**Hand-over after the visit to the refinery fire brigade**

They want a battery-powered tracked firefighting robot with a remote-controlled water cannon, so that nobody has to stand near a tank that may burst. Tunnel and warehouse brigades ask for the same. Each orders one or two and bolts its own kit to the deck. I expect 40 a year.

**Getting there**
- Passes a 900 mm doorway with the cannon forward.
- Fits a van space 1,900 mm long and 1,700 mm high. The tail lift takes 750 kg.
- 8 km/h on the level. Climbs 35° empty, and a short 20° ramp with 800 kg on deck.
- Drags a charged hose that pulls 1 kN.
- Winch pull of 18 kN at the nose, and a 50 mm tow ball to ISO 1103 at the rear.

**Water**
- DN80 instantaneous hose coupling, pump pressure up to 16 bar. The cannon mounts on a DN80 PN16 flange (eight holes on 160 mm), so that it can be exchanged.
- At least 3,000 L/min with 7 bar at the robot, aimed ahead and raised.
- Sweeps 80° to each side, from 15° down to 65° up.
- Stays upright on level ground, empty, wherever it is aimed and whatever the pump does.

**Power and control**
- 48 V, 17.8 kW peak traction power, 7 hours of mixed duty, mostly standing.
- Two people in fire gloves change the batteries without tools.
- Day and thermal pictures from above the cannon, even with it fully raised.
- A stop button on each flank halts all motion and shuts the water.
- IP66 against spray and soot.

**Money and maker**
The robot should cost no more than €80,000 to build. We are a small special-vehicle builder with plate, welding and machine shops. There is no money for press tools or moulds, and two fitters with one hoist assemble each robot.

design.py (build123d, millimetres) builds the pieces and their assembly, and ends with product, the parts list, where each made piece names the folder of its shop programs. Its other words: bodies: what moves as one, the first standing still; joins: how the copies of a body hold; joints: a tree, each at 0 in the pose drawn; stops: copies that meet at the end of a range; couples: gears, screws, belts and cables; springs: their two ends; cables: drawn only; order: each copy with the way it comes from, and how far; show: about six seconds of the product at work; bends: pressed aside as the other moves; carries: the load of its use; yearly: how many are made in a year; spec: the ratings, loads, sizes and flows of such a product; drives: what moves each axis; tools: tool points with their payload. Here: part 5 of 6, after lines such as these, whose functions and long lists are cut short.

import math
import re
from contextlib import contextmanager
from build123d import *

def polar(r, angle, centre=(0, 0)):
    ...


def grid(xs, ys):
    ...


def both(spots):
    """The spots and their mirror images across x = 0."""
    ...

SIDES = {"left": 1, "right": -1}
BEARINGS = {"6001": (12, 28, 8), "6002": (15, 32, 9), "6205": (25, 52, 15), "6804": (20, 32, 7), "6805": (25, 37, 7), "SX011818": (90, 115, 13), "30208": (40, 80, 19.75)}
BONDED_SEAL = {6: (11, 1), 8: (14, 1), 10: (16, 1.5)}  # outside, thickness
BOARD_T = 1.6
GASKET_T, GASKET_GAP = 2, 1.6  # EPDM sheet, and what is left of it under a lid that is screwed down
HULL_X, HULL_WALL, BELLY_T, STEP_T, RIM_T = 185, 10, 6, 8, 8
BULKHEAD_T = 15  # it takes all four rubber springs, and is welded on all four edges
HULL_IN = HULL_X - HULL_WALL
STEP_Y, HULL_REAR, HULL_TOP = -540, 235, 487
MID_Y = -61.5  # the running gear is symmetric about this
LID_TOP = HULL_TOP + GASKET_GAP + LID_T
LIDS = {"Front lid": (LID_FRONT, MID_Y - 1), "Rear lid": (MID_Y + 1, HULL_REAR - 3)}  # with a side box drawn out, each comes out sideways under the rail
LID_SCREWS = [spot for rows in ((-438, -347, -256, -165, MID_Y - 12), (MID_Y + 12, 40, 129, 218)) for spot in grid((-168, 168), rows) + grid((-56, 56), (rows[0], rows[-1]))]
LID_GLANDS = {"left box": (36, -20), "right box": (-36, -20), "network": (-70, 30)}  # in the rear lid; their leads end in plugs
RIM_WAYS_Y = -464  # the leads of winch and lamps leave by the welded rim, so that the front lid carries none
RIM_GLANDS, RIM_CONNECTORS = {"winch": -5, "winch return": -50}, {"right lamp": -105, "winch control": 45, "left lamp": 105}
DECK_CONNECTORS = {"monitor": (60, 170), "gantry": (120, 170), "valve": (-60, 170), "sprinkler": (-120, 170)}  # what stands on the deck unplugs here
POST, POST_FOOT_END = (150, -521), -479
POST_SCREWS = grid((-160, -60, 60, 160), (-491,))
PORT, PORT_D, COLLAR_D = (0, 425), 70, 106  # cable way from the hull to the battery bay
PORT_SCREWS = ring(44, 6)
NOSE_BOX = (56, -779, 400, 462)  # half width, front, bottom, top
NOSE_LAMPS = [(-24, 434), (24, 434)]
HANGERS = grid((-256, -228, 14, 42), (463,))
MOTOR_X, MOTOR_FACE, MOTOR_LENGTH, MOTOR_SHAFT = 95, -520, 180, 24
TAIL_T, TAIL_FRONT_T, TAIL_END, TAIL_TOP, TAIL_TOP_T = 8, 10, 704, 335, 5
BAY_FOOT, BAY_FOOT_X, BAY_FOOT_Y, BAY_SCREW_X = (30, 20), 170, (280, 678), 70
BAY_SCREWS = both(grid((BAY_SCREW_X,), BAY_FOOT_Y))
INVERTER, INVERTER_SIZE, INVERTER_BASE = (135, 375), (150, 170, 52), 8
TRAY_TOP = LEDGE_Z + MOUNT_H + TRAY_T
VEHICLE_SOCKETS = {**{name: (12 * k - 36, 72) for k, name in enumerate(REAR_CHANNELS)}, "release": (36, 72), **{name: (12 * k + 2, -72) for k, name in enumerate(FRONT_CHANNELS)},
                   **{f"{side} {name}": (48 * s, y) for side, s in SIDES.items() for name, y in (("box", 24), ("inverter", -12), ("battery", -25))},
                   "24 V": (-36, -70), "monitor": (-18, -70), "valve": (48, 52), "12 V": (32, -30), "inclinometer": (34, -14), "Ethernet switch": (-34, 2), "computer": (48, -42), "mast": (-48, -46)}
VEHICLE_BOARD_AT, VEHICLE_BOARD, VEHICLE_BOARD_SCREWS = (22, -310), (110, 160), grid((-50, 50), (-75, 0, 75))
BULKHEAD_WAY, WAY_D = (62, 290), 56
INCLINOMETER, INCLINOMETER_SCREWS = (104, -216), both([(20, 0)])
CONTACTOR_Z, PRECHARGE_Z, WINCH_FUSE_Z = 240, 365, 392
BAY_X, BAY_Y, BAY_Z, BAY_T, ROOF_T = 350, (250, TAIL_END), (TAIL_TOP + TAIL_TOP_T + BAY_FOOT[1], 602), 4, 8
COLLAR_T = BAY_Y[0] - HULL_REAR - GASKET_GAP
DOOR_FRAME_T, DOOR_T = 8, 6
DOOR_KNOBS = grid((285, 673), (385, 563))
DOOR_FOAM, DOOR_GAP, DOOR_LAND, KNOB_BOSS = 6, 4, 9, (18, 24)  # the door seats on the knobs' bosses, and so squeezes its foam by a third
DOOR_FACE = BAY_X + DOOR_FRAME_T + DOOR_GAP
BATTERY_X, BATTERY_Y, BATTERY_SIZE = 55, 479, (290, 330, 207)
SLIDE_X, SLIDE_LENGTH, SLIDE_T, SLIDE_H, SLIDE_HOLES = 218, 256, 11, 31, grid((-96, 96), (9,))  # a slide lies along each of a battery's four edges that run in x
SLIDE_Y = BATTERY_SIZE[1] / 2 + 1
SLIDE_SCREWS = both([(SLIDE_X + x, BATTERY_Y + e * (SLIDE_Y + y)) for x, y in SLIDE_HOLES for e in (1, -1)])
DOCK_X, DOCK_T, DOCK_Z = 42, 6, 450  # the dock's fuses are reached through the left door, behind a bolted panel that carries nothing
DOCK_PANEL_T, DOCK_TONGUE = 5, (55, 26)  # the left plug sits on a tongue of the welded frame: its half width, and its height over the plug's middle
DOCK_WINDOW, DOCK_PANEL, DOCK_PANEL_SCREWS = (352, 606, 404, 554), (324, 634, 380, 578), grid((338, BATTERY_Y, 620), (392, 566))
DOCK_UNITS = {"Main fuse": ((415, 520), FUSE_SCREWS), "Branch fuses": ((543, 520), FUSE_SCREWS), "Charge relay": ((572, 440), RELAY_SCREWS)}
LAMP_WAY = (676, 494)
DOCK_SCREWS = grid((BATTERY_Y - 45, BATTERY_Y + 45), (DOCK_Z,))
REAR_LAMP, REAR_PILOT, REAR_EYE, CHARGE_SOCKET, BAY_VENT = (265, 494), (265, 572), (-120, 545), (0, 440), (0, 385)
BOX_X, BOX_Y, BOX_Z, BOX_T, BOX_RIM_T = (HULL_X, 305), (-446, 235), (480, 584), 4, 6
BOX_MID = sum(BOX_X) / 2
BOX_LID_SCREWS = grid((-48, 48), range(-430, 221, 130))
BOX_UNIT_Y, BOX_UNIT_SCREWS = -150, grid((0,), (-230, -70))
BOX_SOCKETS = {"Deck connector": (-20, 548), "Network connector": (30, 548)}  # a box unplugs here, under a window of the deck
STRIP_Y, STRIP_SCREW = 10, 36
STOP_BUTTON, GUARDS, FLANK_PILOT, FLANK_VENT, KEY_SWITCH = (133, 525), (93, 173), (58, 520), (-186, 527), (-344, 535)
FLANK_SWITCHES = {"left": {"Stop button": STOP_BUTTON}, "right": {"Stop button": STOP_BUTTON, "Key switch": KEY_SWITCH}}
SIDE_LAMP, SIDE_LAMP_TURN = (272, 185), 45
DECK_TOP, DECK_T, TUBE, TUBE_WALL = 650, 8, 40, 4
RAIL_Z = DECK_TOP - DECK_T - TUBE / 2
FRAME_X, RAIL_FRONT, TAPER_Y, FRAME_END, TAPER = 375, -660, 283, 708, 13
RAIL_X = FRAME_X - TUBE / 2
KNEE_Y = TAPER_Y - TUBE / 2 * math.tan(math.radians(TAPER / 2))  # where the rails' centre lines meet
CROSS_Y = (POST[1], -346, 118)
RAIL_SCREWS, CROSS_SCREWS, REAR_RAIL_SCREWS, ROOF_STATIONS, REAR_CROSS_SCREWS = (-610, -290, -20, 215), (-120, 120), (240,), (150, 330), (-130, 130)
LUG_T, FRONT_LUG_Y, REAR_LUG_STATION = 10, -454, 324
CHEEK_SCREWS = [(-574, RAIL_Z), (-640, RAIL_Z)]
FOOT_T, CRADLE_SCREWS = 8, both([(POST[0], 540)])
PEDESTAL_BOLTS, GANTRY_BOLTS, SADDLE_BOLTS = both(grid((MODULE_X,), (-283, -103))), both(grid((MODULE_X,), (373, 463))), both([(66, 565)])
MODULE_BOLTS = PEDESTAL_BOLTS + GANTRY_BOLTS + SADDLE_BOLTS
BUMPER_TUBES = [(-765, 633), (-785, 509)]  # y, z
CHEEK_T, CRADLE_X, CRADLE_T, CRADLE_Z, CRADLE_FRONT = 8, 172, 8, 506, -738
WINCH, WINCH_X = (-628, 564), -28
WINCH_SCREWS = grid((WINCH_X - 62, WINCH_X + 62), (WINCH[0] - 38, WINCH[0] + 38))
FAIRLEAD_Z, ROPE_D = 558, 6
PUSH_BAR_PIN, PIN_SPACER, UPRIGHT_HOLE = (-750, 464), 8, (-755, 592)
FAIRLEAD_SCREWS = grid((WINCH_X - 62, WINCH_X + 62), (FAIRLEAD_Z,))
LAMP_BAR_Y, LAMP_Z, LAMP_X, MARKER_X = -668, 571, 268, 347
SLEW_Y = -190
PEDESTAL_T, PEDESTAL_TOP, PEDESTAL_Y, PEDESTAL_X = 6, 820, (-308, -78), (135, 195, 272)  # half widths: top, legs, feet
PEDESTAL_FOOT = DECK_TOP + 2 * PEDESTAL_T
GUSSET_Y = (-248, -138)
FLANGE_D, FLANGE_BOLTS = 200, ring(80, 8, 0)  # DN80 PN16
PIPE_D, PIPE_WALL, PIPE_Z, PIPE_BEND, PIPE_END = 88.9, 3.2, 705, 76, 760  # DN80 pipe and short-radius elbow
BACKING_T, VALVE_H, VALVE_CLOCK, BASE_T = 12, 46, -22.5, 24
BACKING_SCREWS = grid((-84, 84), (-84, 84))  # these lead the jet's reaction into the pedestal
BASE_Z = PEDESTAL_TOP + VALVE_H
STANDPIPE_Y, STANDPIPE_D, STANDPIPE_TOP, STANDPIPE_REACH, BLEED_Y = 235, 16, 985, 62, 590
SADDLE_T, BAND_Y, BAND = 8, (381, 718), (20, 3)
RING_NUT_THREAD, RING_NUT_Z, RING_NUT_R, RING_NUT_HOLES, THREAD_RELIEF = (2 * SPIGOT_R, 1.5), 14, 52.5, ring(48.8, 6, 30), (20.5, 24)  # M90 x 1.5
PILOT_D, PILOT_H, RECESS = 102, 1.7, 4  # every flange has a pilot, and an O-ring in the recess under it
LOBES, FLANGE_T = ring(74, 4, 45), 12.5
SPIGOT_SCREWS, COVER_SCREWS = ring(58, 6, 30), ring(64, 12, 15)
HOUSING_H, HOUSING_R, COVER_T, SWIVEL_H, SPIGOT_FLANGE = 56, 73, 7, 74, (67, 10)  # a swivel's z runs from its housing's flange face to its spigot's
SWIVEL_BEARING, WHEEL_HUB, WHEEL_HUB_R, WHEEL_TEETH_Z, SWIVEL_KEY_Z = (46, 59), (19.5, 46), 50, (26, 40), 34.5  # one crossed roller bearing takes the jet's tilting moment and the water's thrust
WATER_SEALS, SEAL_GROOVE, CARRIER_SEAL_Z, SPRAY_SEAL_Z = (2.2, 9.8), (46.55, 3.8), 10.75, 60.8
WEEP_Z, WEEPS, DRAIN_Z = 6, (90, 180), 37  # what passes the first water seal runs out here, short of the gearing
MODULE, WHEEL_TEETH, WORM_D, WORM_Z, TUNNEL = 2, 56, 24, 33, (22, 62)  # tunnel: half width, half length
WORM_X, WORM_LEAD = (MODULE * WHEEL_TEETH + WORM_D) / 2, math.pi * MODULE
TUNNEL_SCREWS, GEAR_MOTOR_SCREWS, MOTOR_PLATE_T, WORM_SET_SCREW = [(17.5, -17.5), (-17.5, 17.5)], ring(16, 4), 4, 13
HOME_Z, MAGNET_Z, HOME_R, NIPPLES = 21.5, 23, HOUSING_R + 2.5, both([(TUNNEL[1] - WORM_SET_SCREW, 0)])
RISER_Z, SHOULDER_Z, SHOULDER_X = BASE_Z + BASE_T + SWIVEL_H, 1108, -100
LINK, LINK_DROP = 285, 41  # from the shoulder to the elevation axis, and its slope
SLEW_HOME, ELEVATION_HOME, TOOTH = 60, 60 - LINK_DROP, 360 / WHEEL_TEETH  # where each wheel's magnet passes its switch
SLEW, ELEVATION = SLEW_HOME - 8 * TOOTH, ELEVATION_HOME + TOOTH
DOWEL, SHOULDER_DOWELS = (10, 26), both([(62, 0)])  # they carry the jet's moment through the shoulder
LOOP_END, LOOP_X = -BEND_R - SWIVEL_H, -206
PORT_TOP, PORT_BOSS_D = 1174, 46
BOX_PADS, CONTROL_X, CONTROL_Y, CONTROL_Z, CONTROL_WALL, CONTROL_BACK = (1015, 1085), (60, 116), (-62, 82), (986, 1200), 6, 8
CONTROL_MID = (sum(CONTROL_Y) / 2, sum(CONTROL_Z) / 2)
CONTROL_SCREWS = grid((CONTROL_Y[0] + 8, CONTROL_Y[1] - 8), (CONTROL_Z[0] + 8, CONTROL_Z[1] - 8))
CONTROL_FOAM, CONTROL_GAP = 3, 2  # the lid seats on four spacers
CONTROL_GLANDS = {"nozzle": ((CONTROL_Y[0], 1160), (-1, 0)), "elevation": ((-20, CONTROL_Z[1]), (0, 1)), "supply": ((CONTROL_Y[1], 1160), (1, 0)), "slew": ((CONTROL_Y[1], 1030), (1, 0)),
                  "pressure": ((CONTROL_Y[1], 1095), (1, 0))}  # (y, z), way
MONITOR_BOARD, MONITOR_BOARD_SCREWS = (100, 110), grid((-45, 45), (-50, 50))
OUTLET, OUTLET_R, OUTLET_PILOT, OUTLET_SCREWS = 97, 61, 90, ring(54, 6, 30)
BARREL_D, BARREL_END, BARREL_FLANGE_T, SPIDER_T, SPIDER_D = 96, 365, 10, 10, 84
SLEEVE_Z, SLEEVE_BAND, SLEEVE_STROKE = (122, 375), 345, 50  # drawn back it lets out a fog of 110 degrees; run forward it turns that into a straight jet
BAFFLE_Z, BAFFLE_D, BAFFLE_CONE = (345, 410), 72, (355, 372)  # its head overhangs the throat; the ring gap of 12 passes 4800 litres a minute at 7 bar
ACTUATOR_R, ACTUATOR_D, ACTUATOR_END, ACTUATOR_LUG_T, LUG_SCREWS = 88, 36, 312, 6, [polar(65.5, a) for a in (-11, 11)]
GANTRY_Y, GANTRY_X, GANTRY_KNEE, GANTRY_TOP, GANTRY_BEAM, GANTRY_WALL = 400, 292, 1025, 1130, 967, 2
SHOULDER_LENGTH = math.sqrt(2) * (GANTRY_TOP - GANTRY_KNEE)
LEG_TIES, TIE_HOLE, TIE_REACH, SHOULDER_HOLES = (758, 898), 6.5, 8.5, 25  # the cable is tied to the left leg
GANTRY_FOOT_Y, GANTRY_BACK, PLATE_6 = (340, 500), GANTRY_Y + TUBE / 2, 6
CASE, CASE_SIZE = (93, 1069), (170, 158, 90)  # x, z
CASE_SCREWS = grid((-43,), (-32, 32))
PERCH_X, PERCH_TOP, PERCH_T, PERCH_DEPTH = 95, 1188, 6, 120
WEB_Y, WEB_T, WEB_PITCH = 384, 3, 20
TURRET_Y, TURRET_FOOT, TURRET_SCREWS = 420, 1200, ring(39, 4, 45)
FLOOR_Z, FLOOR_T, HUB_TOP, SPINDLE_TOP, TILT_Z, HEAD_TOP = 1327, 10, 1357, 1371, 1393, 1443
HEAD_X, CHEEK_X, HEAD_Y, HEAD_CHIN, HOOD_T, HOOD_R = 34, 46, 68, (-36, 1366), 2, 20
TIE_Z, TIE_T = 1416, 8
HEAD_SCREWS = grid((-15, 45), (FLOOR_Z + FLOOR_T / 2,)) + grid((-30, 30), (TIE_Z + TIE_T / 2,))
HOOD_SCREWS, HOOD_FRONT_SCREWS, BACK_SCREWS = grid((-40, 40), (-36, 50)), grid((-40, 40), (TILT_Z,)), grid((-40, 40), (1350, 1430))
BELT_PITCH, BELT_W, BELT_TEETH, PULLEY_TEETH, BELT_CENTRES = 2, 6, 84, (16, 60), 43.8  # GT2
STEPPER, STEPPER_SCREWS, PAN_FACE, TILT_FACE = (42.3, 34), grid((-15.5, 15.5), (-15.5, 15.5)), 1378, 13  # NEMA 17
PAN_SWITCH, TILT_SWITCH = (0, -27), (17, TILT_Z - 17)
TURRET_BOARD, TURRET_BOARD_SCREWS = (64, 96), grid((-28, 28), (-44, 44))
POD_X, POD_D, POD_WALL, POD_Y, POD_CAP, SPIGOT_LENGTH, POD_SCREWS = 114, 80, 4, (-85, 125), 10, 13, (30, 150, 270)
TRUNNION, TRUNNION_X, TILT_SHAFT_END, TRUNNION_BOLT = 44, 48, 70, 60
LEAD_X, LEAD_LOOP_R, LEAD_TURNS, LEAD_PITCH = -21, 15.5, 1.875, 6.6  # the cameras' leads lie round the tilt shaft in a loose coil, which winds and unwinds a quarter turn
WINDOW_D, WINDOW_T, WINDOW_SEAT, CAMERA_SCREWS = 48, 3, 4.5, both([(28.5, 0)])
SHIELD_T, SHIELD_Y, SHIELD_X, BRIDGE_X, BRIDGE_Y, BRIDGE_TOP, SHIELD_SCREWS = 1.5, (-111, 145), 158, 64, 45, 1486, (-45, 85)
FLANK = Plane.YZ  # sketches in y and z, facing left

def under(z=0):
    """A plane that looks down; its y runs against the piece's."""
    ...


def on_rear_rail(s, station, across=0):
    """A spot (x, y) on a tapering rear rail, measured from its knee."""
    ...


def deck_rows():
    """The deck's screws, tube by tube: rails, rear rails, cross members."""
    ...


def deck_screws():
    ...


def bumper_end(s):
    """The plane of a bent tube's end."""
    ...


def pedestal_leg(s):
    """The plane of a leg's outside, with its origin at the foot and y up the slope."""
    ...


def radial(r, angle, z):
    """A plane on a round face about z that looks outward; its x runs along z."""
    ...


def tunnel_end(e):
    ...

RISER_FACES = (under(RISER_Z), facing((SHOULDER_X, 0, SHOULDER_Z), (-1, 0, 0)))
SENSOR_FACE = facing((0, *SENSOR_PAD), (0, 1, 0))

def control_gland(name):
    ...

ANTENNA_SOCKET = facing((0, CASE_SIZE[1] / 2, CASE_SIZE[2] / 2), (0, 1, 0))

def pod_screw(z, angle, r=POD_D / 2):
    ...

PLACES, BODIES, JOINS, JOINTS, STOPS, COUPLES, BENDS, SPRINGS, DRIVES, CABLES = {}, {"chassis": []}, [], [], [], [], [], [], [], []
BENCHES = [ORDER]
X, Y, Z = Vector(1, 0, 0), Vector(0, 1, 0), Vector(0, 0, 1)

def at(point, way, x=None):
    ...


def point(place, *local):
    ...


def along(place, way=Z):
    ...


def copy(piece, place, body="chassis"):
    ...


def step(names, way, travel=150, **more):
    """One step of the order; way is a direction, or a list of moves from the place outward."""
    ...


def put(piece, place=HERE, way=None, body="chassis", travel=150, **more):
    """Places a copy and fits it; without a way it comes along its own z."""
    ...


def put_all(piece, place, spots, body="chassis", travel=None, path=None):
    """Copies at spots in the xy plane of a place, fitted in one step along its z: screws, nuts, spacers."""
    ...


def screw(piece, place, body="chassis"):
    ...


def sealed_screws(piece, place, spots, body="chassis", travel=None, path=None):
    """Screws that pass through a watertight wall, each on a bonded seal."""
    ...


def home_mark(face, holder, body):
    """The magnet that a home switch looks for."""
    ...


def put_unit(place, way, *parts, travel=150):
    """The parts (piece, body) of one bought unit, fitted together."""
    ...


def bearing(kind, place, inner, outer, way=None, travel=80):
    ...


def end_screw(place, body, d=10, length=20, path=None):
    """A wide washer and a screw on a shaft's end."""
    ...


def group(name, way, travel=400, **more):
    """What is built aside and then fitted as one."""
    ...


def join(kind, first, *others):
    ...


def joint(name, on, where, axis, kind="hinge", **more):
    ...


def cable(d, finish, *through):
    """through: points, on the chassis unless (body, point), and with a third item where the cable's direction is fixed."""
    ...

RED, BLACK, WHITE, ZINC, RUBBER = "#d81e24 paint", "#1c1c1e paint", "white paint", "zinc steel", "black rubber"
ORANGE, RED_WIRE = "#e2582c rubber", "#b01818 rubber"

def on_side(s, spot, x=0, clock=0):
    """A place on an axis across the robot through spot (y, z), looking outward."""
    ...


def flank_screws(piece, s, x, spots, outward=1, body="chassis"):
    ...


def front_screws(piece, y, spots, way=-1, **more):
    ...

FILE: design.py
def close_hull():
    for piece, ways in (("Cable gland", RIM_GLANDS), ("Deck connector", RIM_CONNECTORS)):
        put_all(piece, Pos(0, RIM_WAYS_Y, HULL_TOP), grid(ways.values(), (0,)), travel=20)
    put("Hull gasket", Pos(0, 0, HULL_TOP))
    for lid in LIDS:
        put(lid, Pos(0, 0, HULL_TOP + GASKET_GAP))
    put_all("Button screw M6x12", Pos(0, 0, LID_TOP), LID_SCREWS)
    put_all("Cable gland", Pos(0, 0, LID_TOP), LID_GLANDS.values(), travel=20)
    put_all("Deck connector", Pos(0, 0, LID_TOP), DECK_CONNECTORS.values(), travel=20)


BATTERY_BEDS = {s: [] for s in SIDES.values()}


def fit_dock_plug(s):
    """It comes in over the tongue with its leads crimped on; their lugs are bolted to the studs through the window."""
    put("Dock plug", at((s * DOCK_X, BATTERY_Y, DOCK_Z), X * s, Y), [X * (-30 * s), Z * 64, X * 450])
    flank_screws("Button screw M5x16", s, DOCK_X + DOCK_T, DOCK_SCREWS)


def build_bay():
    floor, port = BAY_Z[0] + BAY_T, lambda y, way=Y: at((PORT[0], y, PORT[1]), way)
    with group("battery bay", [Y * 6, Z * 300]):  # TIG welded
        trough = put("Bay trough", way=Z)
        docks = [join("weld", put(piece, Pos(s * (DOCK_X + DOCK_T / 2), 0, 0), Z, travel=300), trough) for piece, s in (("Dock frame", 1), ("Dock plate", -1))]
        roof = join("weld", put("Bay roof", way=Z), trough, *docks)
        collar = put("Port collar", port(BAY_Y[0] - COLLAR_T), -Y)
        join("weld", trough, collar, *(put("Bay foot", Pos(0, y, BAY_Z[0]), -Z) for y in BAY_FOOT_Y))
        join("weld", put("Camera visor", Pos(REAR_EYE[0], BAY_Y[1], REAR_EYE[1]), Y), trough)
        for s in SIDES.values():
            frame = join("weld", put("Door frame", Pos(s * (BAY_X + DOOR_FRAME_T / 2), 0, 0), X * s), trough, roof)
            join("weld", frame, *(put("Knob boss", on_side(s, spot, DOOR_FACE), travel=40) for spot in DOOR_KNOBS))
        for dock, s in zip(docks, SIDES.values()):
            join("snap", put("Grommet", at((s * (DOCK_X + DOCK_T), *LAMP_WAY), X * -s), [X * (30 * s), Y * -80, X * (400 * s)]), dock)
        for s in (-1, 1):
            fit_dock_plug(s)
        for piece, (spot, screws) in DOCK_UNITS.items():
            put(piece, on_side(1, spot, -DOCK_X), travel=450)
            put_all("Button screw M5x12", on_side(1, spot, 6 - DOCK_X), screws, travel=450)
        for s in SIDES.values():
            for (z, up), e in grid(((floor, 1), (BAY_Z[1] - ROOF_T, -1)), (1, -1)):
                slide = put("Battery slide", at((s * SLIDE_X, BATTERY_Y + e * SLIDE_Y, z), Z * up, X * (up * e)), [Y * (-26 * e) + Z * (12 * up), X * (290 * s)])
                BATTERY_BEDS[s] += [slide] * (up > 0)
        sealed_screws("Button screw M6x20", under(BAY_Z[0]).location, [(x, -y) for x, y in SLIDE_SCREWS])
        sealed_screws("Button screw M6x25", Pos(0, 0, BAY_Z[1]), SLIDE_SCREWS)
        join("glue", put("Port gasket", port(BAY_Y[0] - COLLAR_T - GASKET_T), -Y), collar)  # self-adhesive
    inside = port(HULL_REAR - HULL_WALL, -Y)
    sealed_screws("Cap screw M6x25", inside, PORT_SCREWS, path=[Y * -50, Z * 300])
    join("snap", put("Port liner", port(HULL_REAR - HULL_WALL), [Y * -60, Z * 300]), trough)
    for x, y in BAY_SCREWS:
        end_screw(at((x, y, TAIL_TOP), -Z), "chassis", 8, 25)
    put("Vent plug", at((BAY_VENT[0], BAY_Y[1], BAY_VENT[1]), Y), travel=20)
    put("Driving camera", at((REAR_EYE[0], BAY_Y[1], REAR_EYE[1]), Y), travel=110)
    for x, z in both([REAR_PILOT]):
        put("Pilot lamp", at((x, BAY_Y[1], z), Y), travel=20)
    put("Charge socket", at((CHARGE_SOCKET[0], BAY_Y[1], CHARGE_SOCKET[1]), Y), travel=40)
    for x, z in both([REAR_LAMP]):
        put("Bonded seal M10", at((x, BAY_Y[1], z), Y), travel=10)
        put_unit(at((x, BAY_Y[1] + BONDED_SEAL[10][1], z), Y), None, ("Work lamp", "chassis"), ("Work lamp lens", "chassis"))
        put("Nut M10", at((x, BAY_Y[1] - BAY_T, z), -Y), [Y * -100, X * x])


def build_side_box(side, s):
    """It is wired to its two sockets and shut on the bench, then slides in under the rail with the deck on. Two plugs and four screws free it again."""
    outer, top = BOX_X[1], BOX_Z[1] + BOX_RIM_T
    with group(f"{side} side box", X * s, 300):  # TIG welded
        floor = put("Side box floor", Pos(s * BOX_MID, 0, 0))
        walls = [join("weld", put(piece, Pos(s * x, 0, 0), X * (s * k)), floor) for piece, x, k in ((f"{side.title()} flank panel", outer - BOX_T / 2, 1), ("Side box inner", BOX_X[0] + BOX_T / 2, -1))]
        join("weld", put("Side box rim", Pos(s * BOX_MID, 0, BOX_Z[1])), floor, *walls)
        join("weld", walls[0], *(put("Button guard", Pos(s * outer, y, STOP_BUTTON[1]) * Rot(0, 0, 90 - 90 * s), X * s) for y in GUARDS))
        for piece, spot in FLANK_SWITCHES[side].items():
            put(piece, on_side(s, spot, outer), travel=50)
            put("Panel nut", at((s * (outer - BOX_T), *spot), X * -s), travel=45)
        put("Pilot lamp", on_side(s, FLANK_PILOT, outer), travel=20)
        put("Vent plug", on_side(s, FLANK_VENT, outer), travel=20)
        for piece, spot in BOX_SOCKETS.items():
            put(piece, at((s * BOX_X[0], *spot), X * -s), travel=20)
        put("Computer" if s > 0 else "Ethernet switch", Pos(s * BOX_MID, BOX_UNIT_Y, BOX_Z[0] + BOX_T))
        sealed_screws("Button screw M6x12", Pos(s * BOX_MID, 0, 0) * under(BOX_Z[0]).location, [(x, -y) for x, y in BOX_UNIT_SCREWS])
        strip = Pos(s * BOX_MID, STRIP_Y, BOX_Z[0] + BOX_T)
        put("Terminal strip", strip)
        put_all("Cap screw M4x8", strip * Pos(0, 0, 4), grid((0,), (-STRIP_SCREW, STRIP_SCREW)), travel=120)
        light = Vector(*polar(1, -90 + s * SIDE_LAMP_TURN))
        put_unit(at((s * SIDE_LAMP[0], SIDE_LAMP[1], BOX_Z[0]), light, Z.cross(light)) * Pos(0, -62, -18), -Z, ("Side lamp", "chassis"), ("Side lamp lens", "chassis"))
        put("Nut M10", Pos(s * SIDE_LAMP[0], SIDE_LAMP[1], BOX_Z[0] + BOX_T), travel=16)
        put("Blanking plug", at((s * (2 * BOX_MID - SIDE_LAMP[0]), SIDE_LAMP[1], BOX_Z[0]), -Z), travel=12)
        put("Side box gasket", Pos(s * BOX_MID, 0, top))
        put("Side box lid", Pos(s * BOX_MID, 0, top + GASKET_GAP))
        put_all("Button screw M5x12", Pos(s * BOX_MID, 0, top + GASKET_GAP + BOX_T), BOX_LID_SCREWS)
    flank_screws("Cap screw M8x14", s, BOX_X[0] + BOX_T, HANGERS)


def build_frame():
    level = lambda x, y, way: at((x, y, RAIL_Z), way, Z.cross(way))
    with group("upper frame", Z):  # MAG welded in a jig
        members = [put("Cross member", level(0, y, X), Z) for y in CROSS_Y[:1]]
        rails = [join("weld", put(f"{side.title()} rail", level(s * RAIL_X, 0, Y), X * s), *members) for side, s in SIDES.items()]
        members += [join("weld", put("Cross member", level(0, y, X), Z), *rails) for y in CROSS_Y[1:]]
        rear = []
        for (side, s), rail in zip(SIDES.items(), rails):
            way = Vector(*polar(1, 90 + s * TAPER))
            rear.append(join("weld", put(f"{side.title()} rear rail", level(s * RAIL_X, KNEE_Y, way), Z), rail))
            join("weld", put("Lifting lug", Pos(s * FRAME_X + LUG_T * (s > 0), FRONT_LUG_Y, RAIL_Z) * Rot(0, 0, 180), X * s), rail)
            join("weld", put("Lifting lug", Pos(*on_rear_rail(s, REAR_LUG_STATION, TUBE / 2 + LUG_T * (s < 0)), RAIL_Z) * Rot(0, 0, s * TAPER), X * s), rear[-1])
        members.append(join("weld", put("Rear cross member", level(0, FRAME_END - TUBE / 2, X), Z), *rear))
        posts = [join("weld", put("Post", Pos(s * POST[0], POST[1], 0), -Z), members[0]) for s in SIDES.values()]
        join("weld", put("Post foot", way=-Z), *posts)
        for tube, spots in zip(rails + rear + members, deck_rows()):  # rivet nuts are set after coating; their collar grips the wall as a crimp does
            join("crimp", tube, *put_all("Rivet nut M8", Pos(0, 0, DECK_TOP - DECK_T), spots, travel=25))
        for rail, s in zip(rails, SIDES.values()):
            join("crimp", rail, *put_all("Rivet nut M10", at((s * FRAME_X, 0, 0), X * s, Y), [(y, z * s) for y, z in CHEEK_SCREWS], travel=25))
        for x, z in CRADLE_SCREWS:
            put("Spacer 10.5x16x36", at((x, POST[1] + TUBE / 2 - TUBE_WALL, z), -Y), travel=45)
    put_all("Cap screw M8x16", Pos(0, 0, HULL_TOP + FOOT_T), POST_SCREWS)
    put_all("Cap screw M8x12", Pos(0, 0, RAIL_Z - TUBE / 2 + TUBE_WALL), both([on_rear_rail(1, station) for station in ROOF_STATIONS]), travel=45)


def build_bumper():
    with group("bumper", -Y):  # MAG welded in a jig
        cradle = put("Winch cradle", way=Z)
        uprights = [join("weld", put("Bumper upright", Pos(s * CRADLE_X, 0, 0), X * s), cradle) for s in SIDES.values()]
        tubes = [join("weld", put("Bumper tube", Pos(0, *spot), -Y), *uprights) for spot in BUMPER_TUBES]
        for s in SIDES.values():
            stubs = [join("weld", put("Bumper stub", Pos(0, *spot) * bumper_end(s).location), tube) for tube, spot in zip(tubes, BUMPER_TUBES)]
            cheek = join("weld", put("Bumper cheek", Pos(s * (FRAME_X + CHEEK_T / 2), 0, 0), X * s), *stubs)
            join("weld", put("Lamp bar", Pos(0, LAMP_BAR_Y + CRADLE_T / 2, LAMP_Z) * Rot(0, 0, 90 - 90 * s), Y), cheek)
        for s in SIDES.values():
            put_unit(at((s * LAMP_X, LAMP_BAR_Y, LAMP_Z), -Y), None, ("Work lamp", "chassis"), ("Work lamp lens", "chassis"))
            put("Marker lamp", at((s * MARKER_X, LAMP_BAR_Y, LAMP_Z), -Y))
            put_all("Nut M10", at((0, LAMP_BAR_Y + CRADLE_T, LAMP_Z), Y), grid((s * LAMP_X, s * MARKER_X), (0,)), travel=20)
            pin = on_side(s, PUSH_BAR_PIN, CRADLE_X)  # for the push bar, which isn't fitted
            outer, inner = pin * Pos(0, 0, CHEEK_T / 2), pin * under(-CHEEK_T / 2).location
            put(f"Spacer 17x24x{PIN_SPACER}", outer, travel=20)
            screw("Hex bolt M16x45", outer * Pos(0, 0, PIN_SPACER))
            put(f"Spacer 17x24x{PIN_SPACER}", inner, travel=40)
            put("Nut M16", inner * Pos(0, 0, PIN_SPACER), travel=30)
        put("Fairlead", at((WINCH_X, CRADLE_FRONT, FAIRLEAD_Z), -Y))
        front_screws("Cap screw M8x12", CRADLE_FRONT - 4, FAIRLEAD_SCREWS)
        winch, drum = put_unit(at((WINCH_X, *WINCH), X, Y), Z, ("Winch", "chassis"), ("Winch drum", "winch"))
        put_all("Cap screw M8x20", under(CRADLE_Z - CRADLE_T).location, [(x, -y) for x, y in WINCH_SCREWS])
    for s in SIDES.values():
        flank_screws("Button screw M10x30", s, FRAME_X + CHEEK_T, CHEEK_SCREWS)
    front_screws("Cap screw M10x60", POST[1] + TUBE / 2, CRADLE_SCREWS, 1)
    front_screws("Nut M10", POST[1] - TUBE / 2 - CRADLE_T, CRADLE_SCREWS, travel=14)
    rope = copy("Winch rope", at((WINCH_X, *WINCH), X, Y))
    BENCHES[-1].append({"put": [rope], "in_place": "wound"})
    join("crimp", rope, put("Winch hook", at((WINCH_X, CRADLE_FRONT - 19, FAIRLEAD_Z), -Y)))
    joint("winch", "chassis", (WINCH_X, *WINCH), X)
    DRIVES.append({"joint": "winch", "by": [winch, drum], "rated": 200, "peak": 450, "speed": 180, "brake": True})
    with group("deck", Z):
        join("press", put("Deck", way=Z), *put_all("Deck nut", under(DECK_TOP - DECK_T).location, [(x, -y) for x, y in MODULE_BOLTS], travel=15))
    put_all("Countersunk screw M8x25", Pos(0, 0, DECK_TOP), deck_screws())

def fit_batteries():
    put("Dock panel", Pos(DOCK_X + DOCK_T, 0, 0), X, travel=400)
    flank_screws("Countersunk screw M5x12", 1, DOCK_X + DOCK_T + DOCK_PANEL_T, DOCK_PANEL_SCREWS)
    for s in SIDES.values():
        battery = put("Battery", Pos(s * BATTERY_X, BATTERY_Y, BAY_Z[0] + BAY_T + SLIDE_T + BATTERY_SIZE[2] / 2) * Rot(0, 0, 90 - 90 * s), X * s, travel=380)
        join("rests", battery, *BATTERY_BEDS[s])  # shut in by its four slides, the dock and the door
        join("glue", put("Door gasket", Pos(s * (BAY_X + DOOR_FRAME_T + DOOR_FOAM / 2), 0, 0), X * s), f"Door frame-{1 + (s < 0)}")  # self-adhesive
        put("Door", Pos(s * (DOOR_FACE + DOOR_T / 2), 0, 0), X * s)
        for k, spot in enumerate(DOOR_KNOBS):
            put("Star knob", on_side(s, spot, DOOR_FACE + DOOR_T, 180 * (k < 2)), travel=30)


ON_PIPE = at((0, 0, PIPE_Z), Y, -X)
REGULATOR_PLACE = ON_PIPE * Pos(0, 0, SLEW_Y + PIPE_BEND)
VALVE_PLACE = Pos(0, SLEW_Y, PEDESTAL_TOP) * Rot(0, 0, VALVE_CLOCK)
MONITOR = Pos(0, SLEW_Y, 0) * Rot(0, 0, SLEW)
DOWN_THE_LINK = Vector(0, *polar(1, 180 + LINK_DROP))
LOOP = MONITOR * at((0, 0, SHOULDER_Z), DOWN_THE_LINK, X)
NOZZLE = MONITOR * at(Z * SHOULDER_Z + DOWN_THE_LINK * LINK, (0, *polar(1, 180 - ELEVATION)), X)
SLEW_SWIVEL = MONITOR * at((0, 0, RISER_Z), -Z, -X)
ELEVATION_SWIVEL = LOOP * at((LOOP_END, 0, LINK), X, Y)
DRAIN_EYE = ELEVATION_SWIVEL * radial(HOUSING_R + 21, 90, DRAIN_Z).location
DRAIN_TAG = at(DRAIN_EYE.position + Vector(-16, -16, 12), -along(MONITOR, Y))


def build_feed():
    put("Pedestal base", way=Z)
    with group("feed pipe", Z):  # TIG welded
        stub = put("Stub end", Pos(0, SLEW_Y, 0))
        put("Backing flange", Pos(0, SLEW_Y, PEDESTAL_TOP - PEDESTAL_T), -Z)
        elbow = join("weld", put("Weld elbow", Pos(0, SLEW_Y, PIPE_Z + PIPE_BEND), -Z), stub)
        regulator = join("weld", put("Pressure regulator", REGULATOR_PLACE), elbow)
        pipe = join("weld", put("Feed pipe", ON_PIPE), regulator)
        join("weld", put("Hose coupling", ON_PIPE * Pos(0, 0, PIPE_END)), pipe)
        saddle = join("weld", put("Pipe saddle", Pos(0, SADDLE_BOLTS[0][1], 0), -Z), pipe)
        join("weld", put("Saddle foot", way=-Z), saddle)
        join("weld", pipe, put("Standpipe", Pos(0, STANDPIPE_Y, 0)), put("Bleed valve", Pos(0, BLEED_Y, PIPE_Z)))
        put("Sprinkler", Pos(STANDPIPE_REACH, STANDPIPE_Y, STANDPIPE_TOP), X, travel=30)
    with group("pedestal", Z):  # MAG welded
        pedestal = put("Pedestal", way=Z)
        for s in SIDES.values():
            join("weld", pedestal, *(put("Pedestal gusset", Pos(0, y, 0) * Rot(0, 0, 90 - 90 * s), X * s) for y in GUSSET_Y))
            join("weld", pedestal, put("Pedestal handle", pedestal_leg(s).location * Pos(0, 118, 0)))
    put_all("Cap screw M12x25", Pos(0, 0, PEDESTAL_FOOT), PEDESTAL_BOLTS)
    put_all("Button screw M10x16", Pos(0, SLEW_Y, PEDESTAL_TOP), BACKING_SCREWS)
    put_all("Cap screw M12x20", Pos(0, 0, DECK_TOP + PEDESTAL_T), SADDLE_BOLTS)
    _, actuator, disc = put_unit(VALVE_PLACE, Z, ("Water valve", "chassis"), ("Valve actuator", "chassis"), ("Valve disc", "valve"))
    bands = [join("clamp", copy("Pipe band", ON_PIPE * Pos(0, 0, y - BAND[0] / 2)), pipe) for y in BAND_Y]
    BENCHES[-1].append({"put": bands, "in_place": "wound"})
    joint("valve", "chassis", point(VALVE_PLACE, 0, 0, VALVE_H / 2), along(VALVE_PLACE, Y), range=[0, 90])
    DRIVES.append({"joint": "valve", "by": [actuator, disc], "rated": 50, "peak": 50, "speed": 15, "brake": True})  # no brake: its gearing locks itself


def build_swivel(name, place, inner, outer, clock, e):
    """Stacks a swivel on the flange that carries its spigot; the motor sits at the tunnel's end e."""
    shaft, way, worm_body = place * Rot(0, 0, clock), -along(place), f"{name} worm"
    put("O ring 96x3", shaft * Pos(0, 0, SWIVEL_H + (PILOT_H + RECESS) / 2), way, inner)
    spigot = put("Spigot", shaft, way, inner)
    put_all("Countersunk screw M6x20", shaft * under(SWIVEL_H - SPIGOT_FLANGE[1]).location, SPIGOT_SCREWS, inner)
    with group(f"{name} housing", way, 150):  # pressed on by a tube that bears on the inner ring
        put("Swivel housing", place, body=outer)
        join("press", spigot, bearing("SX011818", place * Pos(0, 0, SWIVEL_BEARING[0]), inner, outer)[0])
        with group(f"{name} cover", -way, 40):
            put("Swivel cover", place, body=outer)  # cover, worm cap and motor plate are bedded in sealant
            put("O ring 96x2", place * Pos(0, 0, SPRAY_SEAL_Z), way, outer, 20)  # keeps spray out of the bearing
        put_all("Countersunk screw M5x16", place * Pos(0, 0, HOUSING_H + COVER_T), COVER_SCREWS, outer)
    put("Key 6x6x18", shaft * at((41.5, 0, SWIVEL_KEY_Z), X, Z), [along(shaft, X) * 4.5, way * 60], inner)
    with group(f"{name} wheel", way, 80):
        wheel = put("Worm wheel", shaft, way, inner)
        home_mark(shaft * at((-RING_NUT_R, 0, MAGNET_Z), -X), wheel, inner)
    put("Ring nut", shaft, way, inner, 30)
    with group(f"{name} seals", way, 40):
        put("Seal carrier", place, way, outer)
        for z, k in zip(WATER_SEALS, (1, -1)):
            put("O ring 88x3", place * Pos(0, 0, z), way * k, outer, 20)
        put("O ring 115x2", place * Pos(0, 0, CARRIER_SEAL_Z), -way, outer, 20)
    axis = place * at((WORM_X, 0, WORM_Z), Y * e, X)
    worm = put("Worm", axis, body=worm_body, travel=130, lead=round(WORM_LEAD, 4), at=point(axis))
    ends = [place * tunnel_end(k).location for k in (e, -e)]
    for end in ends:
        join("press", worm, bearing("6002", end * Pos(0, 0, -BEARINGS["6002"][2]), worm_body, outer, travel=30)[0])
    put("Worm cap", ends[1], body=outer, travel=20)
    with group(f"{name} motor", along(axis), 40):
        drive = put_unit(axis * under(TUNNEL[1] + MOTOR_PLATE_T).location, None, ("Gear motor", outer), ("Gear motor shaft", worm_body))
        put("Motor plate", ends[0], -along(axis), outer, 40)
        put_all("Countersunk screw M4x10", ends[0] * under().location, GEAR_MOTOR_SCREWS, outer)
    for end in ends:
        put_all("Cap screw M4x12", end * Pos(0, 0, MOTOR_PLATE_T), TUNNEL_SCREWS, outer)
    put("Set screw M4x6", axis * at((9, 0, TUNNEL[1] - WORM_SET_SCREW), X), body=worm_body, travel=30)
    put_all("Grease nipple", place * at((WORM_X + TUNNEL[0], 0, WORM_Z), X), NIPPLES, outer, 20)
    put("Home switch", place * at((-HOME_R, 0, HOME_Z), -X), body=outer, travel=30)
    put("Drain plug", place * radial(HOUSING_R, 90, DRAIN_Z).location, body=outer, travel=20)
    joint(worm_body, outer, axis.position, along(axis))
    COUPLES.append({"follows": worm_body, "drive": name, "ratio": -WHEEL_TEETH, "between": [worm, wheel]})
    DRIVES.append({"joint": name, "by": drive, "rated": 60, "peak": 70, "speed": 12, "brake": True})  # at 2.5 and 2.9 A. No brake: the worm locks itself


def build_nozzle():
    body, flange = "elevation", NOZZLE * Pos(0, 0, OUTLET + BARREL_FLANGE_T)
    put("O ring 84x3", NOZZLE * Pos(0, 0, OUTLET - (PILOT_H + RECESS) / 2), body=body)
    with group("barrel", along(NOZZLE)):
        barrel = put("Barrel", NOZZLE, body=body)
        with group("baffle stem", -along(NOZZLE), 320):
            spider = put("Spider", NOZZLE * Pos(0, 0, OUTLET - PILOT_H), body=body)
            put("Baffle stem", NOZZLE, body=body)
            screw("Cap screw M12x30", NOZZLE * under(OUTLET - PILOT_H).location, body)
        join("press", barrel, spider)
        put("O ring 91x3", NOZZLE * Pos(0, 0, BARREL_END - 28), body=body, travel=60)
    put_all("Cap screw M6x20", flange, OUTLET_SCREWS[1:-1], body)
    with group("actuator", along(NOZZLE), 300):
        put("Actuator foot", flange, body=body)
        drive = put_unit(NOZZLE * Pos(ACTUATOR_R, 0, 0), None, ("Actuator", body), ("Actuator rod", "sleeve"))
        screw("Cap screw M8x16", flange * Pos(ACTUATOR_R, 0, 0) * under().location, body)
    put_all("Cap screw M6x25", flange * Pos(0, 0, ACTUATOR_LUG_T), [OUTLET_SCREWS[0], OUTLET_SCREWS[-1]], body)
    with group("sleeve with its lug", along(NOZZLE), 300):
        put("Sleeve", NOZZLE, body="sleeve")
        put("Actuator lug", NOZZLE * Pos(0, 0, SLEEVE_BAND - ACTUATOR_LUG_T), along(NOZZLE, X), "sleeve")
        put_all("Cap screw M5x16", NOZZLE * under(SLEEVE_BAND - ACTUATOR_LUG_T).location, LUG_SCREWS, "sleeve")
    screw("Cap screw M8x16", NOZZLE * Pos(ACTUATOR_R, 0, SLEEVE_BAND), "sleeve")
    put("Baffle", NOZZLE, body=body)
    screw("Cap screw M12x40", NOZZLE * Pos(0, 0, BAFFLE_Z[1]), body)
    joint("sleeve", body, NOZZLE.position, along(NOZZLE), "slide", range=[0, SLEEVE_STROKE])
    STOPS.extend({"joint": "sleeve", "at": end, "between": drive[::-1]} for end in (0, SLEEVE_STROKE))
    DRIVES.append({"joint": "sleeve", "by": drive, "rated": 400, "peak": 400, "speed": 8, "brake": True})  # no brake: its screw locks itself


def fit_board(piece, place, screws, body="chassis", high=8, length=14):
    put_all(f"Spacer 3.2x6x{high}", place, screws, body, 20)
    put(piece, place * Pos(0, 0, high), body=body, travel=60)
    put_all(f"Cap screw M3x{length}", place * Pos(0, 0, high + BOARD_T), screws, body)


def lobe_screws(face, aside, piece="Cap screw M8x25", travel=28, out=150, on=0):
    """The four screws of a cast flange, brought in past the waterway from both sides."""
    for s in (1, -1):
        put_all(piece, face, [spot for spot in LOBES if Vector(spot).dot(aside) * s > 0], "slew", path=[along(face) * travel, along(face, aside) * (out * s), *[along(face) * on] * bool(on)])


def mount_monitor():
    with group("monitor", Z):  # built and pressure-tested on the bench
        base = Pos(0, SLEW_Y, BASE_Z)
        put("Monitor base", base)
        step([copy("Hex bolt M16x110", base * at((x, y, BASE_T), Z, (x, y, 0))) for x, y in FLANGE_BOLTS], Z, 115)  # the spigot's flange keeps their heads from turning
        build_monitor()
    for x, y in FLANGE_BOLTS:
        put("Nut M16", at((x, SLEW_Y + y, PEDESTAL_TOP - PEDESTAL_T - BACKING_T), -Z, X), [Z * -26, Y * (100 if y > 1 else -180)])


def build_monitor():
    joint("slew", "chassis", MONITOR.position, Z, range=[round(a - SLEW, 1) for a in (-90, 90)])
    joint("elevation", "slew", NOZZLE.position, along(NOZZLE, -X), range=[round(a - ELEVATION, 1) for a in (-20, 75)])
    build_swivel("slew", SLEW_SWIVEL, "chassis", "slew", SLEW - SLEW_HOME, 1)
    foot, shoulder = (MONITOR * face.location for face in RISER_FACES)
    put("O ring 96x3", foot * Pos(0, 0, -(PILOT_H + RECESS) / 2), Z, "slew")
    riser = put("Riser", MONITOR, Z, "slew")
    lobe_screws(foot * under(-FLANGE_T).location, Y)
    put("Port cap", MONITOR * Pos(0, 0, PORT_TOP), body="slew", travel=30)
    put("Pressure transmitter", MONITOR * SENSOR_FACE.location, body="slew", travel=20)
    put("O ring 96x3", shoulder * Pos(0, 0, -(PILOT_H + RECESS) / 2), body="slew")
    join("press", riser, *put_all("Dowel", shoulder * Pos(0, 0, -DOWEL[1] / 2), SHOULDER_DOWELS, "slew", 20))
    with group("loop", along(shoulder)):
        put("Loop", LOOP, body="slew")
        put("O ring 96x3", ELEVATION_SWIVEL * Pos(0, 0, -(PILOT_H + RECESS) / 2), body="slew")
        with group("outlet", along(ELEVATION_SWIVEL)):
            put("Outlet elbow", NOZZLE, body="elevation")
            build_swivel("elevation", ELEVATION_SWIVEL, "elevation", "slew", ELEVATION_HOME - ELEVATION, -1)
        lobe_screws(ELEVATION_SWIVEL * under(-FLANGE_T).location, X)
    lobe_screws(shoulder * under(-FLANGE_T).location, X, "Cap screw M8x35", 38, 70, 300)
    lobe_screws(shoulder * Pos(0, 0, FLANGE_T), X, "Nut M8", 12)
    build_nozzle()
    put("Drain tag", DRAIN_TAG, body="slew", travel=30)
    on_box = lambda x: MONITOR * FLANK.offset(x).location
    put("Control box", MONITOR, along(MONITOR, X), "slew")
    sealed_screws("Button screw M8x20", on_box(CONTROL_X[0] + CONTROL_BACK), grid((0,), BOX_PADS), "slew", 70)
    fit_board("Monitor board", on_box(CONTROL_X[0] + CONTROL_BACK) * Pos(*CONTROL_MID), MONITOR_BOARD_SCREWS, "slew")
    for name in CONTROL_GLANDS:
        put("Cable gland", MONITOR * control_gland(name).location, body="slew", travel=20)
    put("Control gasket", MONITOR * Pos(CONTROL_X[1], 0, 0), along(MONITOR, X), "slew")
    put_all(f"Spacer 4.3x7x{CONTROL_GAP}", on_box(CONTROL_X[1]), CONTROL_SCREWS, "slew")
    put("Control lid", MONITOR * Pos(CONTROL_X[1] + CONTROL_GAP, 0, 0), along(MONITOR, X), "slew")
    put_all("Button screw M4x16", on_box(CONTROL_X[1] + CONTROL_GAP + BOX_T), CONTROL_SCREWS, "slew")


TURRET = Pos(0, TURRET_Y, 0)


def build_gantry():
    with group("gantry", Z):  # MAG welded in a jig
        beam = put("Gantry beam", at((0, GANTRY_Y, GANTRY_BEAM), X, Z), -Y)
        head = put("Gantry head", at((0, GANTRY_Y, GANTRY_TOP), X, Z), -Y)
        join("weld", put("Beam strip", PLACES["Gantry beam"][0], -Y), beam)
        for s in SIDES.values():
            leg = join("weld", put("Gantry leg", at((s * GANTRY_X, GANTRY_Y, 0), Z, X * s), X * s), beam)
            slope = at((s * GANTRY_X, GANTRY_Y, GANTRY_KNEE), Z - X * s, Z + X * s)
            shoulder = join("weld", put("Gantry shoulder", slope, -Y), leg, head)
            join("weld", put("Shoulder strip", slope * Pos(0, 0, SHOULDER_LENGTH / 2) * Rot(90 + 90 * s, 0, 0), -Y), shoulder)
            foot = join("weld", put("Gantry foot", at((0, 0, DECK_TOP + FOOT_T / 2), Z * s, X * s), -Z), leg)
            join("weld", put("Gantry gusset", Pos(s * (GANTRY_X + (TUBE + PLATE_6) / 2), 0, 0), X * s), leg, foot)
            join("weld", put("Case plate", Pos(s * (CASE[0] + CASE_SCREWS[0][0]), GANTRY_BACK + PLATE_6 / 2, 0), Y), beam, head)
        web = join("weld", put("Perch web", Pos(0, WEB_Y, 0), Z), head)
        join("weld", put("Perch", TURRET), head, web)
    put_all("Cap screw M12x20", Pos(0, 0, DECK_TOP + FOOT_T), GANTRY_BOLTS)
    join("snap", "Gantry leg-1", *(put("Cable tie", at((GANTRY_X - TUBE / 2, GANTRY_Y, z), -X, Z), travel=20) for z in LEG_TIES))
    for piece, s in (("Radio", 1), ("Video encoder", -1)):
        case = at((s * CASE[0], GANTRY_BACK + PLATE_6, CASE[1]), Y, X * s)
        put(piece, case)
        put_all("Button screw M6x16", case * under(-PLATE_6).location, CASE_SCREWS, travel=90)
    put("Antenna", PLACES["Radio"][0] * ANTENNA_SOCKET.location, travel=20)


def fit_pulley(piece, place, hub, body, travel=30):
    name = put(piece, place, body=body, travel=travel)
    screw("Set screw M3x4", place * at((hub / 2, 0, 2.5), X), body)
    return name


def fit_stepper(name, motor, seat, spacers, length):
    """A stepper with its pulley, on spacers; the screws come through a seat of that thickness."""
    rotor = f"{name} motor"
    put_all(f"Spacer 3.2x6x{spacers}", motor * under(spacers).location, STEPPER_SCREWS, "pan", 10)
    with group(f"{name} stepper", -along(motor), 30):
        drive = put_unit(motor, None, ("Stepper", "pan"), ("Stepper rotor", rotor))
        pinion = fit_pulley("Motor pulley", motor * Pos(0, 0, 2.2), 13, rotor)
    put_all(f"Cap screw M3x{length}", motor * Pos(0, 0, spacers + seat), STEPPER_SCREWS, "pan")
    joint(rotor, "pan", motor.position, along(motor))
    DRIVES.append({"joint": name, "by": drive, "rated": 0.8, "peak": 1.05, "speed": 60})  # running and holding torque
    return pinion


def fit_belt(name, pinion, wheel, place):
    belt = copy("Belt", place, "pan")
    BENCHES[-1].append({"put": [belt], "in_place": "wound"})
    COUPLES.append({"follows": f"{name} motor", "drive": name, "between": [pinion, wheel], "belt": belt})


def build_pod(side, s, camera, window):
    frame = TURRET * at((s * POD_X, 0, TILT_Z), Y, -X)
    nose, tail = frame * at((0, 0, POD_Y[0]), -Z, -X), frame * Pos(0, 0, POD_Y[1])
    back = nose * Pos(0, 0, -SPIGOT_LENGTH)
    with group(f"{side} pod", X * s, 40):
        tube = put(f"{side.title()} pod", frame, body="tilt")
        trunnion = join("weld", put("Trunnion", TURRET * at((0, 0, TILT_Z), Z * s, X * s), X * -s, "tilt"), tube)
        if s < 0:
            home_mark(TURRET * at((-TRUNNION_X, *TILT_SWITCH), X), trunnion, "tilt")
        with group(f"{side} bezel", -Y, 120):
            put("Bezel", nose, body="tilt")
            put("O ring 44x2", back * Pos(0, 0, (WINDOW_SEAT + WINDOW_T) / 2), Y, "tilt", 20)
            put(window, back, Y, "tilt", 20)
            put(camera, back, Y, "tilt", 20)
            put_all("Cap screw M3x8", back * under(-3).location, CAMERA_SCREWS, "tilt")
            put("O ring 69x2", nose * Pos(0, 0, -9.35), Y, "tilt", 110)
        with group(f"{side} pod cap", Y, 30):
            put("Pod cap", tail, body="tilt")
            put("O ring 69x2", tail * Pos(0, 0, -9.35), -Y, "tilt", 20)
        for end, angle in grid((nose, tail), POD_SCREWS):
            screw("Button screw M3x8", end * pod_screw(-4, angle).location, "tilt")
    screw("Cap screw M4x16", TURRET * at((s * TRUNNION_BOLT, -TRUNNION / 2, TILT_Z), -Y), "tilt")


def build_turret():
    across = lambda x, way=1, y=0: TURRET * at((x, y, TILT_Z), X * way, Y)
    joint("pan", "chassis", TURRET.position, Z)
    joint("tilt", "pan", across(0).position, -X, range=[-90, 90])
    put_all("Spacer 6.4x14x12", TURRET * Pos(0, 0, PERCH_TOP), TURRET_SCREWS)
    pedestal = put("Turret pedestal", TURRET)
    put_all("Cap screw M6x30", TURRET * Pos(0, 0, TURRET_FOOT + 12), TURRET_SCREWS, travel=80)
    home_mark(TURRET * Pos(*PAN_SWITCH, FLOOR_Z - 2), pedestal, "chassis")
    with group("turret floor", Z, 60):
        floor = put("Turret floor", TURRET, body="pan")
        lower = bearing("6805", TURRET * Pos(0, 0, FLOOR_Z + 5), "chassis", "pan", -Z)
        upper = bearing("6805", TURRET * Pos(0, 0, HUB_TOP - 7), "chassis", "pan")
        join("press", floor, lower[1], upper[1], put("Shaft seal 28x37x5", TURRET * under(FLOOR_Z + 5).location, body="pan", travel=20))
        put("Home switch", TURRET * Pos(*PAN_SWITCH, FLOOR_Z + 21), body="pan", travel=30)
        pinion = fit_stepper("pan", TURRET * at((0, BELT_CENTRES, PAN_FACE), -Z), FLOOR_T - 5, PAN_FACE - FLOOR_Z - FLOOR_T, 50)
    join("press", pedestal, lower[0], upper[0])
    wheel = fit_pulley("Pan pulley", TURRET * Pos(0, 0, HUB_TOP) * Rot(0, 0, 180), 33, "chassis")
    join("glue", pedestal, put_unit(TURRET * Pos(0, 0, SPINDLE_TOP), None, ("Slip ring", "chassis"), ("Slip ring rotor", "pan"), travel=40)[0])
    fit_belt("pan", pinion, wheel, TURRET * at((0, 0, HUB_TOP + 9.5), Z, Y))
    with group("left cheek", X, 40):
        left = put("Left cheek", TURRET, body="pan")
        rings = bearing("6804", across(HEAD_X + 7, -1), "tilt", "pan")
        join("press", left, rings[1])
        with group("tilt shaft", -X, 120):
            shaft = put("Tilt shaft", across(0), body="tilt")
            wheel = put("Tilt pulley", across(HEAD_X, -1), X, "tilt", 60)
            screw("Set screw M3x4", across(HEAD_X, -1) * at((14, 0, 2.5), X), "tilt")
        pinion = fit_stepper("tilt", across(TILT_FACE, 1, -BELT_CENTRES), CHEEK_X - HEAD_X - 7, HEAD_X - TILT_FACE, 30)
        fit_belt("tilt", pinion, wheel, TURRET * at((HEAD_X - 9.5, 0, TILT_Z), X, -Y))
    join("press", shaft, rings[0])
    join("glue", shaft, put("Cable bush", TURRET * Pos(LEAD_X, 0, TILT_Z + 10.05), body="tilt", travel=10))
    put("Tie plate", TURRET, -X, "pan")
    with group("right cheek", -X, 60):
        right = put("Right cheek", TURRET, body="pan")
        rings = bearing("6804", across(-HEAD_X - 7), "tilt", "pan")
        join("press", right, rings[1])
        put("Home switch", TURRET * at((21 - CHEEK_X, *TILT_SWITCH), X), body="pan", travel=30)
    join("press", shaft, rings[0])
    for s, cheek in zip(SIDES.values(), (left, right)):  # the seals go in last, over a fitting sleeve, so that the press reaches both inner rings
        put_all("Button screw M4x20", TURRET * at((s * CHEEK_X, 0, 0), X * s, Y), [(y, s * z) for y, z in HEAD_SCREWS], "pan")
        join("press", cheek, put("Shaft seal 20x30x5", across(s * (CHEEK_X - 5), s), body="pan", travel=35))
    fit_board("Turret board", TURRET * Pos(0, 0, TIE_Z + TIE_T), TURRET_BOARD_SCREWS, "pan", 3, 10)
    put("Hood", TURRET, -Y, "pan")  # hood, cheeks and trunnions are bedded in sealant
    put_all("Button screw M3x8", TURRET * Pos(0, 0, HEAD_TOP + HOOD_T), HOOD_SCREWS, "pan")
    front_screws("Button screw M3x8", TURRET_Y - HEAD_Y - HOOD_T, HOOD_FRONT_SCREWS, body="pan")
    put("Turret gasket", TURRET, Y, "pan")
    put("Turret back", TURRET * Pos(0, GASKET_GAP, 0), Y, "pan")
    front_screws("Button screw M3x8", TURRET_Y + HEAD_Y + GASKET_GAP + HOOD_T, BACK_SCREWS, 1, body="pan")
    build_pod("left", 1, "Thermal camera", "Thermal window")
    build_pod("right", -1, "Day camera", "Day window")
    put("Sunshield", TURRET * Pos(0, 0, TILT_Z), body="tilt")
    put_all("Button screw M4x6", TURRET * Pos(0, 0, TILT_Z + POD_D / 2 + SHIELD_T), both(grid((POD_X,), SHIELD_SCREWS)), "tilt")


def socket(name, high=0):
    """The top of a socket on the vehicle board, or a point that high above it."""
    return (*(a + b for a, b in zip(VEHICLE_BOARD_AT, VEHICLE_SOCKETS[name])), TRAY_TOP + 16 + high)


def plugged(name):
    return [("chassis", socket(name), Z), socket(name, 18)]


def through_port(x, z, way=-1):
    """Through the port's liner, forward or to the rear."""
    return [("chassis", (x, y, z), Y * way) for y in (HULL_REAR - HULL_WALL - 4, BAY_Y[0] + BAY_T + 4)[::way]]


def inverter_terminal(s, k):
    """-2 to 0 are the phases, 1 is plus and 2 is minus."""
    return s * (HULL_IN - INVERTER_SIZE[2]), INVERTER[0] + 26 * k, INVERTER[1]


def contactor_stud(s):
    return 14 * s, MID_Y + BULKHEAD_T / 2 + 72, CONTACTOR_Z


def dock_stud(piece, u):
    (y, z), _ = DOCK_UNITS[piece]
    return 44 - DOCK_X, y + u, z


def wire_bay():
    back, socket_y = DOCK_X - 22, BAY_Y[1] - 30
    cable(12, RED_WIRE, (back + 2, BATTERY_Y - 10, DOCK_Z + 12), (20, 464, 482), (12, 451, 506), dock_stud("Main fuse", 28))
    cable(12, RED_WIRE, (-back - 2, BATTERY_Y - 10, DOCK_Z + 12), (-8, 460, 476), (10, 440, 496), dock_stud("Main fuse", 28))
    cable(18, RED_WIRE, dock_stud("Main fuse", -28), (20, 374, 514), (16, 338, 486), (4, 305, 440), *through_port(*PORT), (-4, 150, 395), (-14, 84, 290), (-14, 46, 249), contactor_stud(-1))
    cable(10, RED_WIRE, dock_stud("Main fuse", 28), (10, 476, 522), dock_stud("Branch fuses", -33))
    cable(8, RED_WIRE, dock_stud("Branch fuses", 11), (14, 530, 546), (14, 400, 552), (-6, 318, 500), (-13, 282, 449), *through_port(-13, 442), (-24, 60, 432), (-28, MID_Y, 428), (-60, -160, 440), (-86, -223, 440))
    cable(8, RED_WIRE, dock_stud("Branch fuses", -11), (18, 505, 534), (28, 400, 534), (22, 318, 490), (14, 282, 449), *through_port(13, 442), (16, 60, 434), (18, MID_Y, 432), (40, -150, 436), (100, -205, 446), (116, -258, 440))
    cable(10, RED_WIRE, dock_stud("Branch fuses", 33), (10, 570, 480), dock_stud("Charge relay", -9))
    cable(10, RED_WIRE, dock_stud("Charge relay", 9), (12, 594, 440), (10, 630, 440), (6, socket_y, CHARGE_SOCKET[1]))
    cable(10, RUBBER, (-6, socket_y, CHARGE_SOCKET[1]), (-8, 636, 428), (-10, 585, 410), (-18, 525, 416), (-back - 2, BATTERY_Y + 16, DOCK_Z - 12))
    cable(4, RUBBER, (0, socket_y, CHARGE_SOCKET[1] + 10), (-6, 636, 460), (-20, 596, 468), (-24, 578, 455))
    cable(6, RUBBER, (0, socket_y, CHARGE_SOCKET[1] - 10), (4, 620, 404), (2, 400, 396), (0, 300, 402), *through_port(0, 402), (22, 150, 408), (32, 20, 446), (36, MID_Y, 456), (52, -190, 460), socket("release", 18), socket("release"))
    for side, s in SIDES.items():
        cable(12, RUBBER, (s * (back + 2), BATTERY_Y - 16, DOCK_Z - 12), (s * 19, 425, 418), (s * 17, 320, 410), *through_port(s * 17, 410), (s * 40, 192, 396), (s * 84, 186, 378), inverter_terminal(s, 2))
        cable(5, RUBBER, *plugged(f"{side} battery"), (22 + s * 36, -290, 470), (s * 30, -170, 458), (s * 26, MID_Y, 446), (s * 26, 150, 430), *through_port(s * 24, 428, 1), (s * 24, 330, 438), (s * (back + 4), BATTERY_Y - 28, DOCK_Z))
        way = [("chassis", (s * x, *LAMP_WAY), X * s) for x in (28, 56)]
        cable(5, RUBBER, *plugged("rear lamps"), (16 + s * 7, -190, 456), (s * 7 - 8, MID_Y, 450), (s * 8, 100, 456), *through_port(s * 8, 452, 1), (s * 8, 288, 474), (s * 8, 330, 550), (s * 8, 400, 572), (s * 8, 600, 562), (s * 8, 660, 510), *way,
              (s * 240, 668, REAR_LAMP[1]), (s * REAR_LAMP[0], BAY_Y[1] - 18.5, REAR_LAMP[1]))
        cable(3, RUBBER, (s * REAR_LAMP[0], BAY_Y[1] - 18.5, REAR_LAMP[1]), (s * REAR_PILOT[0], 670, 512), (s * REAR_PILOT[0], 672, 560), (s * REAR_PILOT[0], BAY_Y[1] - 12, REAR_PILOT[1]))

def wire_hull():
    wall = MID_Y + BULKHEAD_T / 2
    for side, s in SIDES.items():
        way = lambda u, v: [("chassis", (s * (BULKHEAD_WAY[0] + u), MID_Y + e * 14, BULKHEAD_WAY[1] + v), -Y) for e in (1, -1)]
        cable(12, RED_WIRE, contactor_stud(1), (14 + s * 12, 70, 255), (s * 42, 150, 316), (s * 80, 161, 368), inverter_terminal(s, 1))
        for k, (u, v) in zip((0, -1, -2), ((-11, -6), (0, 12), (11, -6))):
            x, y, z = inverter_terminal(s, k)
            cable(12, ORANGE, (x, y, z), (s * (76 + u), y - 12, z - 16), (s * (62 + u), 20, 304 + v), *way(u, v), (s * (64 + u), -150, 278 + v), (s * (82 + 1.3 * u), -260, 232 + v / 3), (s * (MOTOR_X + 1.3 * u), -358, 232))
        cable(7, RUBBER, (s * 133, 70, 335), (s * 96, 52, 312), (s * 68, 0, 276), *way(0, -18), (s * 64, -150, 256), (s * 84, -260, 216), (s * MOTOR_X, -358, 221))
        cable(6, RUBBER, *plugged(f"{side} brake"), (s * 34, -190, 446), (s * 34, -170, 400), (s * 34, -240, 386), (s * 43, -300, 372.5))
        cable(5, RUBBER, *plugged(f"{side} inverter"), (22 + s * 42, -270, 464), (s * 44, -170, 450), (s * 44, MID_Y, 440), (s * 70, 70, 430), (s * 133, 110, 420))
        cable(4, RED_WIRE, contactor_stud(s), (s * 22, 28, 300), (s * 9, wall + 44, PRECHARGE_Z))
    minus = lambda s: inverter_terminal(s, 2)
    cable(12, RUBBER, minus(1), (80, 190, 356), (0, 194, 346), (-80, 190, 356), minus(-1))
    cable(6, RUBBER, *plugged("contactor"), (8, -160, 444), (4, MID_Y, 424), (0, 4, 400), (0, 4, 310), (0, -20, CONTACTOR_Z + 27))
    cable(4, RUBBER, *plugged("precharge"), (-4, -160, 444), (-6, MID_Y, 424), (-6, -36, 406), (-6, -34, PRECHARGE_Z + 15))
    cable(6, RUBBER, minus(-1), (-84, 170, 410), (-56, 30, 440), (-46, MID_Y, 452), (-54, -146, 450), (-92, -192, 446), (-104, -223, 440))
    cable(6, RUBBER, minus(1), (84, 170, 410), (56, 30, 446), (46, MID_Y, 456), (56, -146, 456), (116, -200, 452), (130, -258, 440))
    cable(6, RED_WIRE, *plugged("24 V"), (-24, -412, 458), (-58, -425, 446), (-70, -397, 440))
    cable(6, RED_WIRE, *plugged("12 V"), (76, -385, 462), (108, -400, 446), (116, -362, 438))
    cable(4, RUBBER, *plugged("inclinometer"), (72, -290, 460), (82, -254, 442), (98, INCLINOMETER[1] - 15, TRAY_TOP + 7))
    for (x, z), side in zip(NOSE_LAMPS, ("right", "left")):
        cable(3, RUBBER, *plugged(f"{side} lamps"), (16 + x / 4, -425, 446), (x / 4, -500, 420), (x / 4.5, -660, 396), (x / 4.5, -712, 407), (x / 4.5, -730, 425), (x * 0.7, -748, z), (x, NOSE_BOX[1] + 12, z))
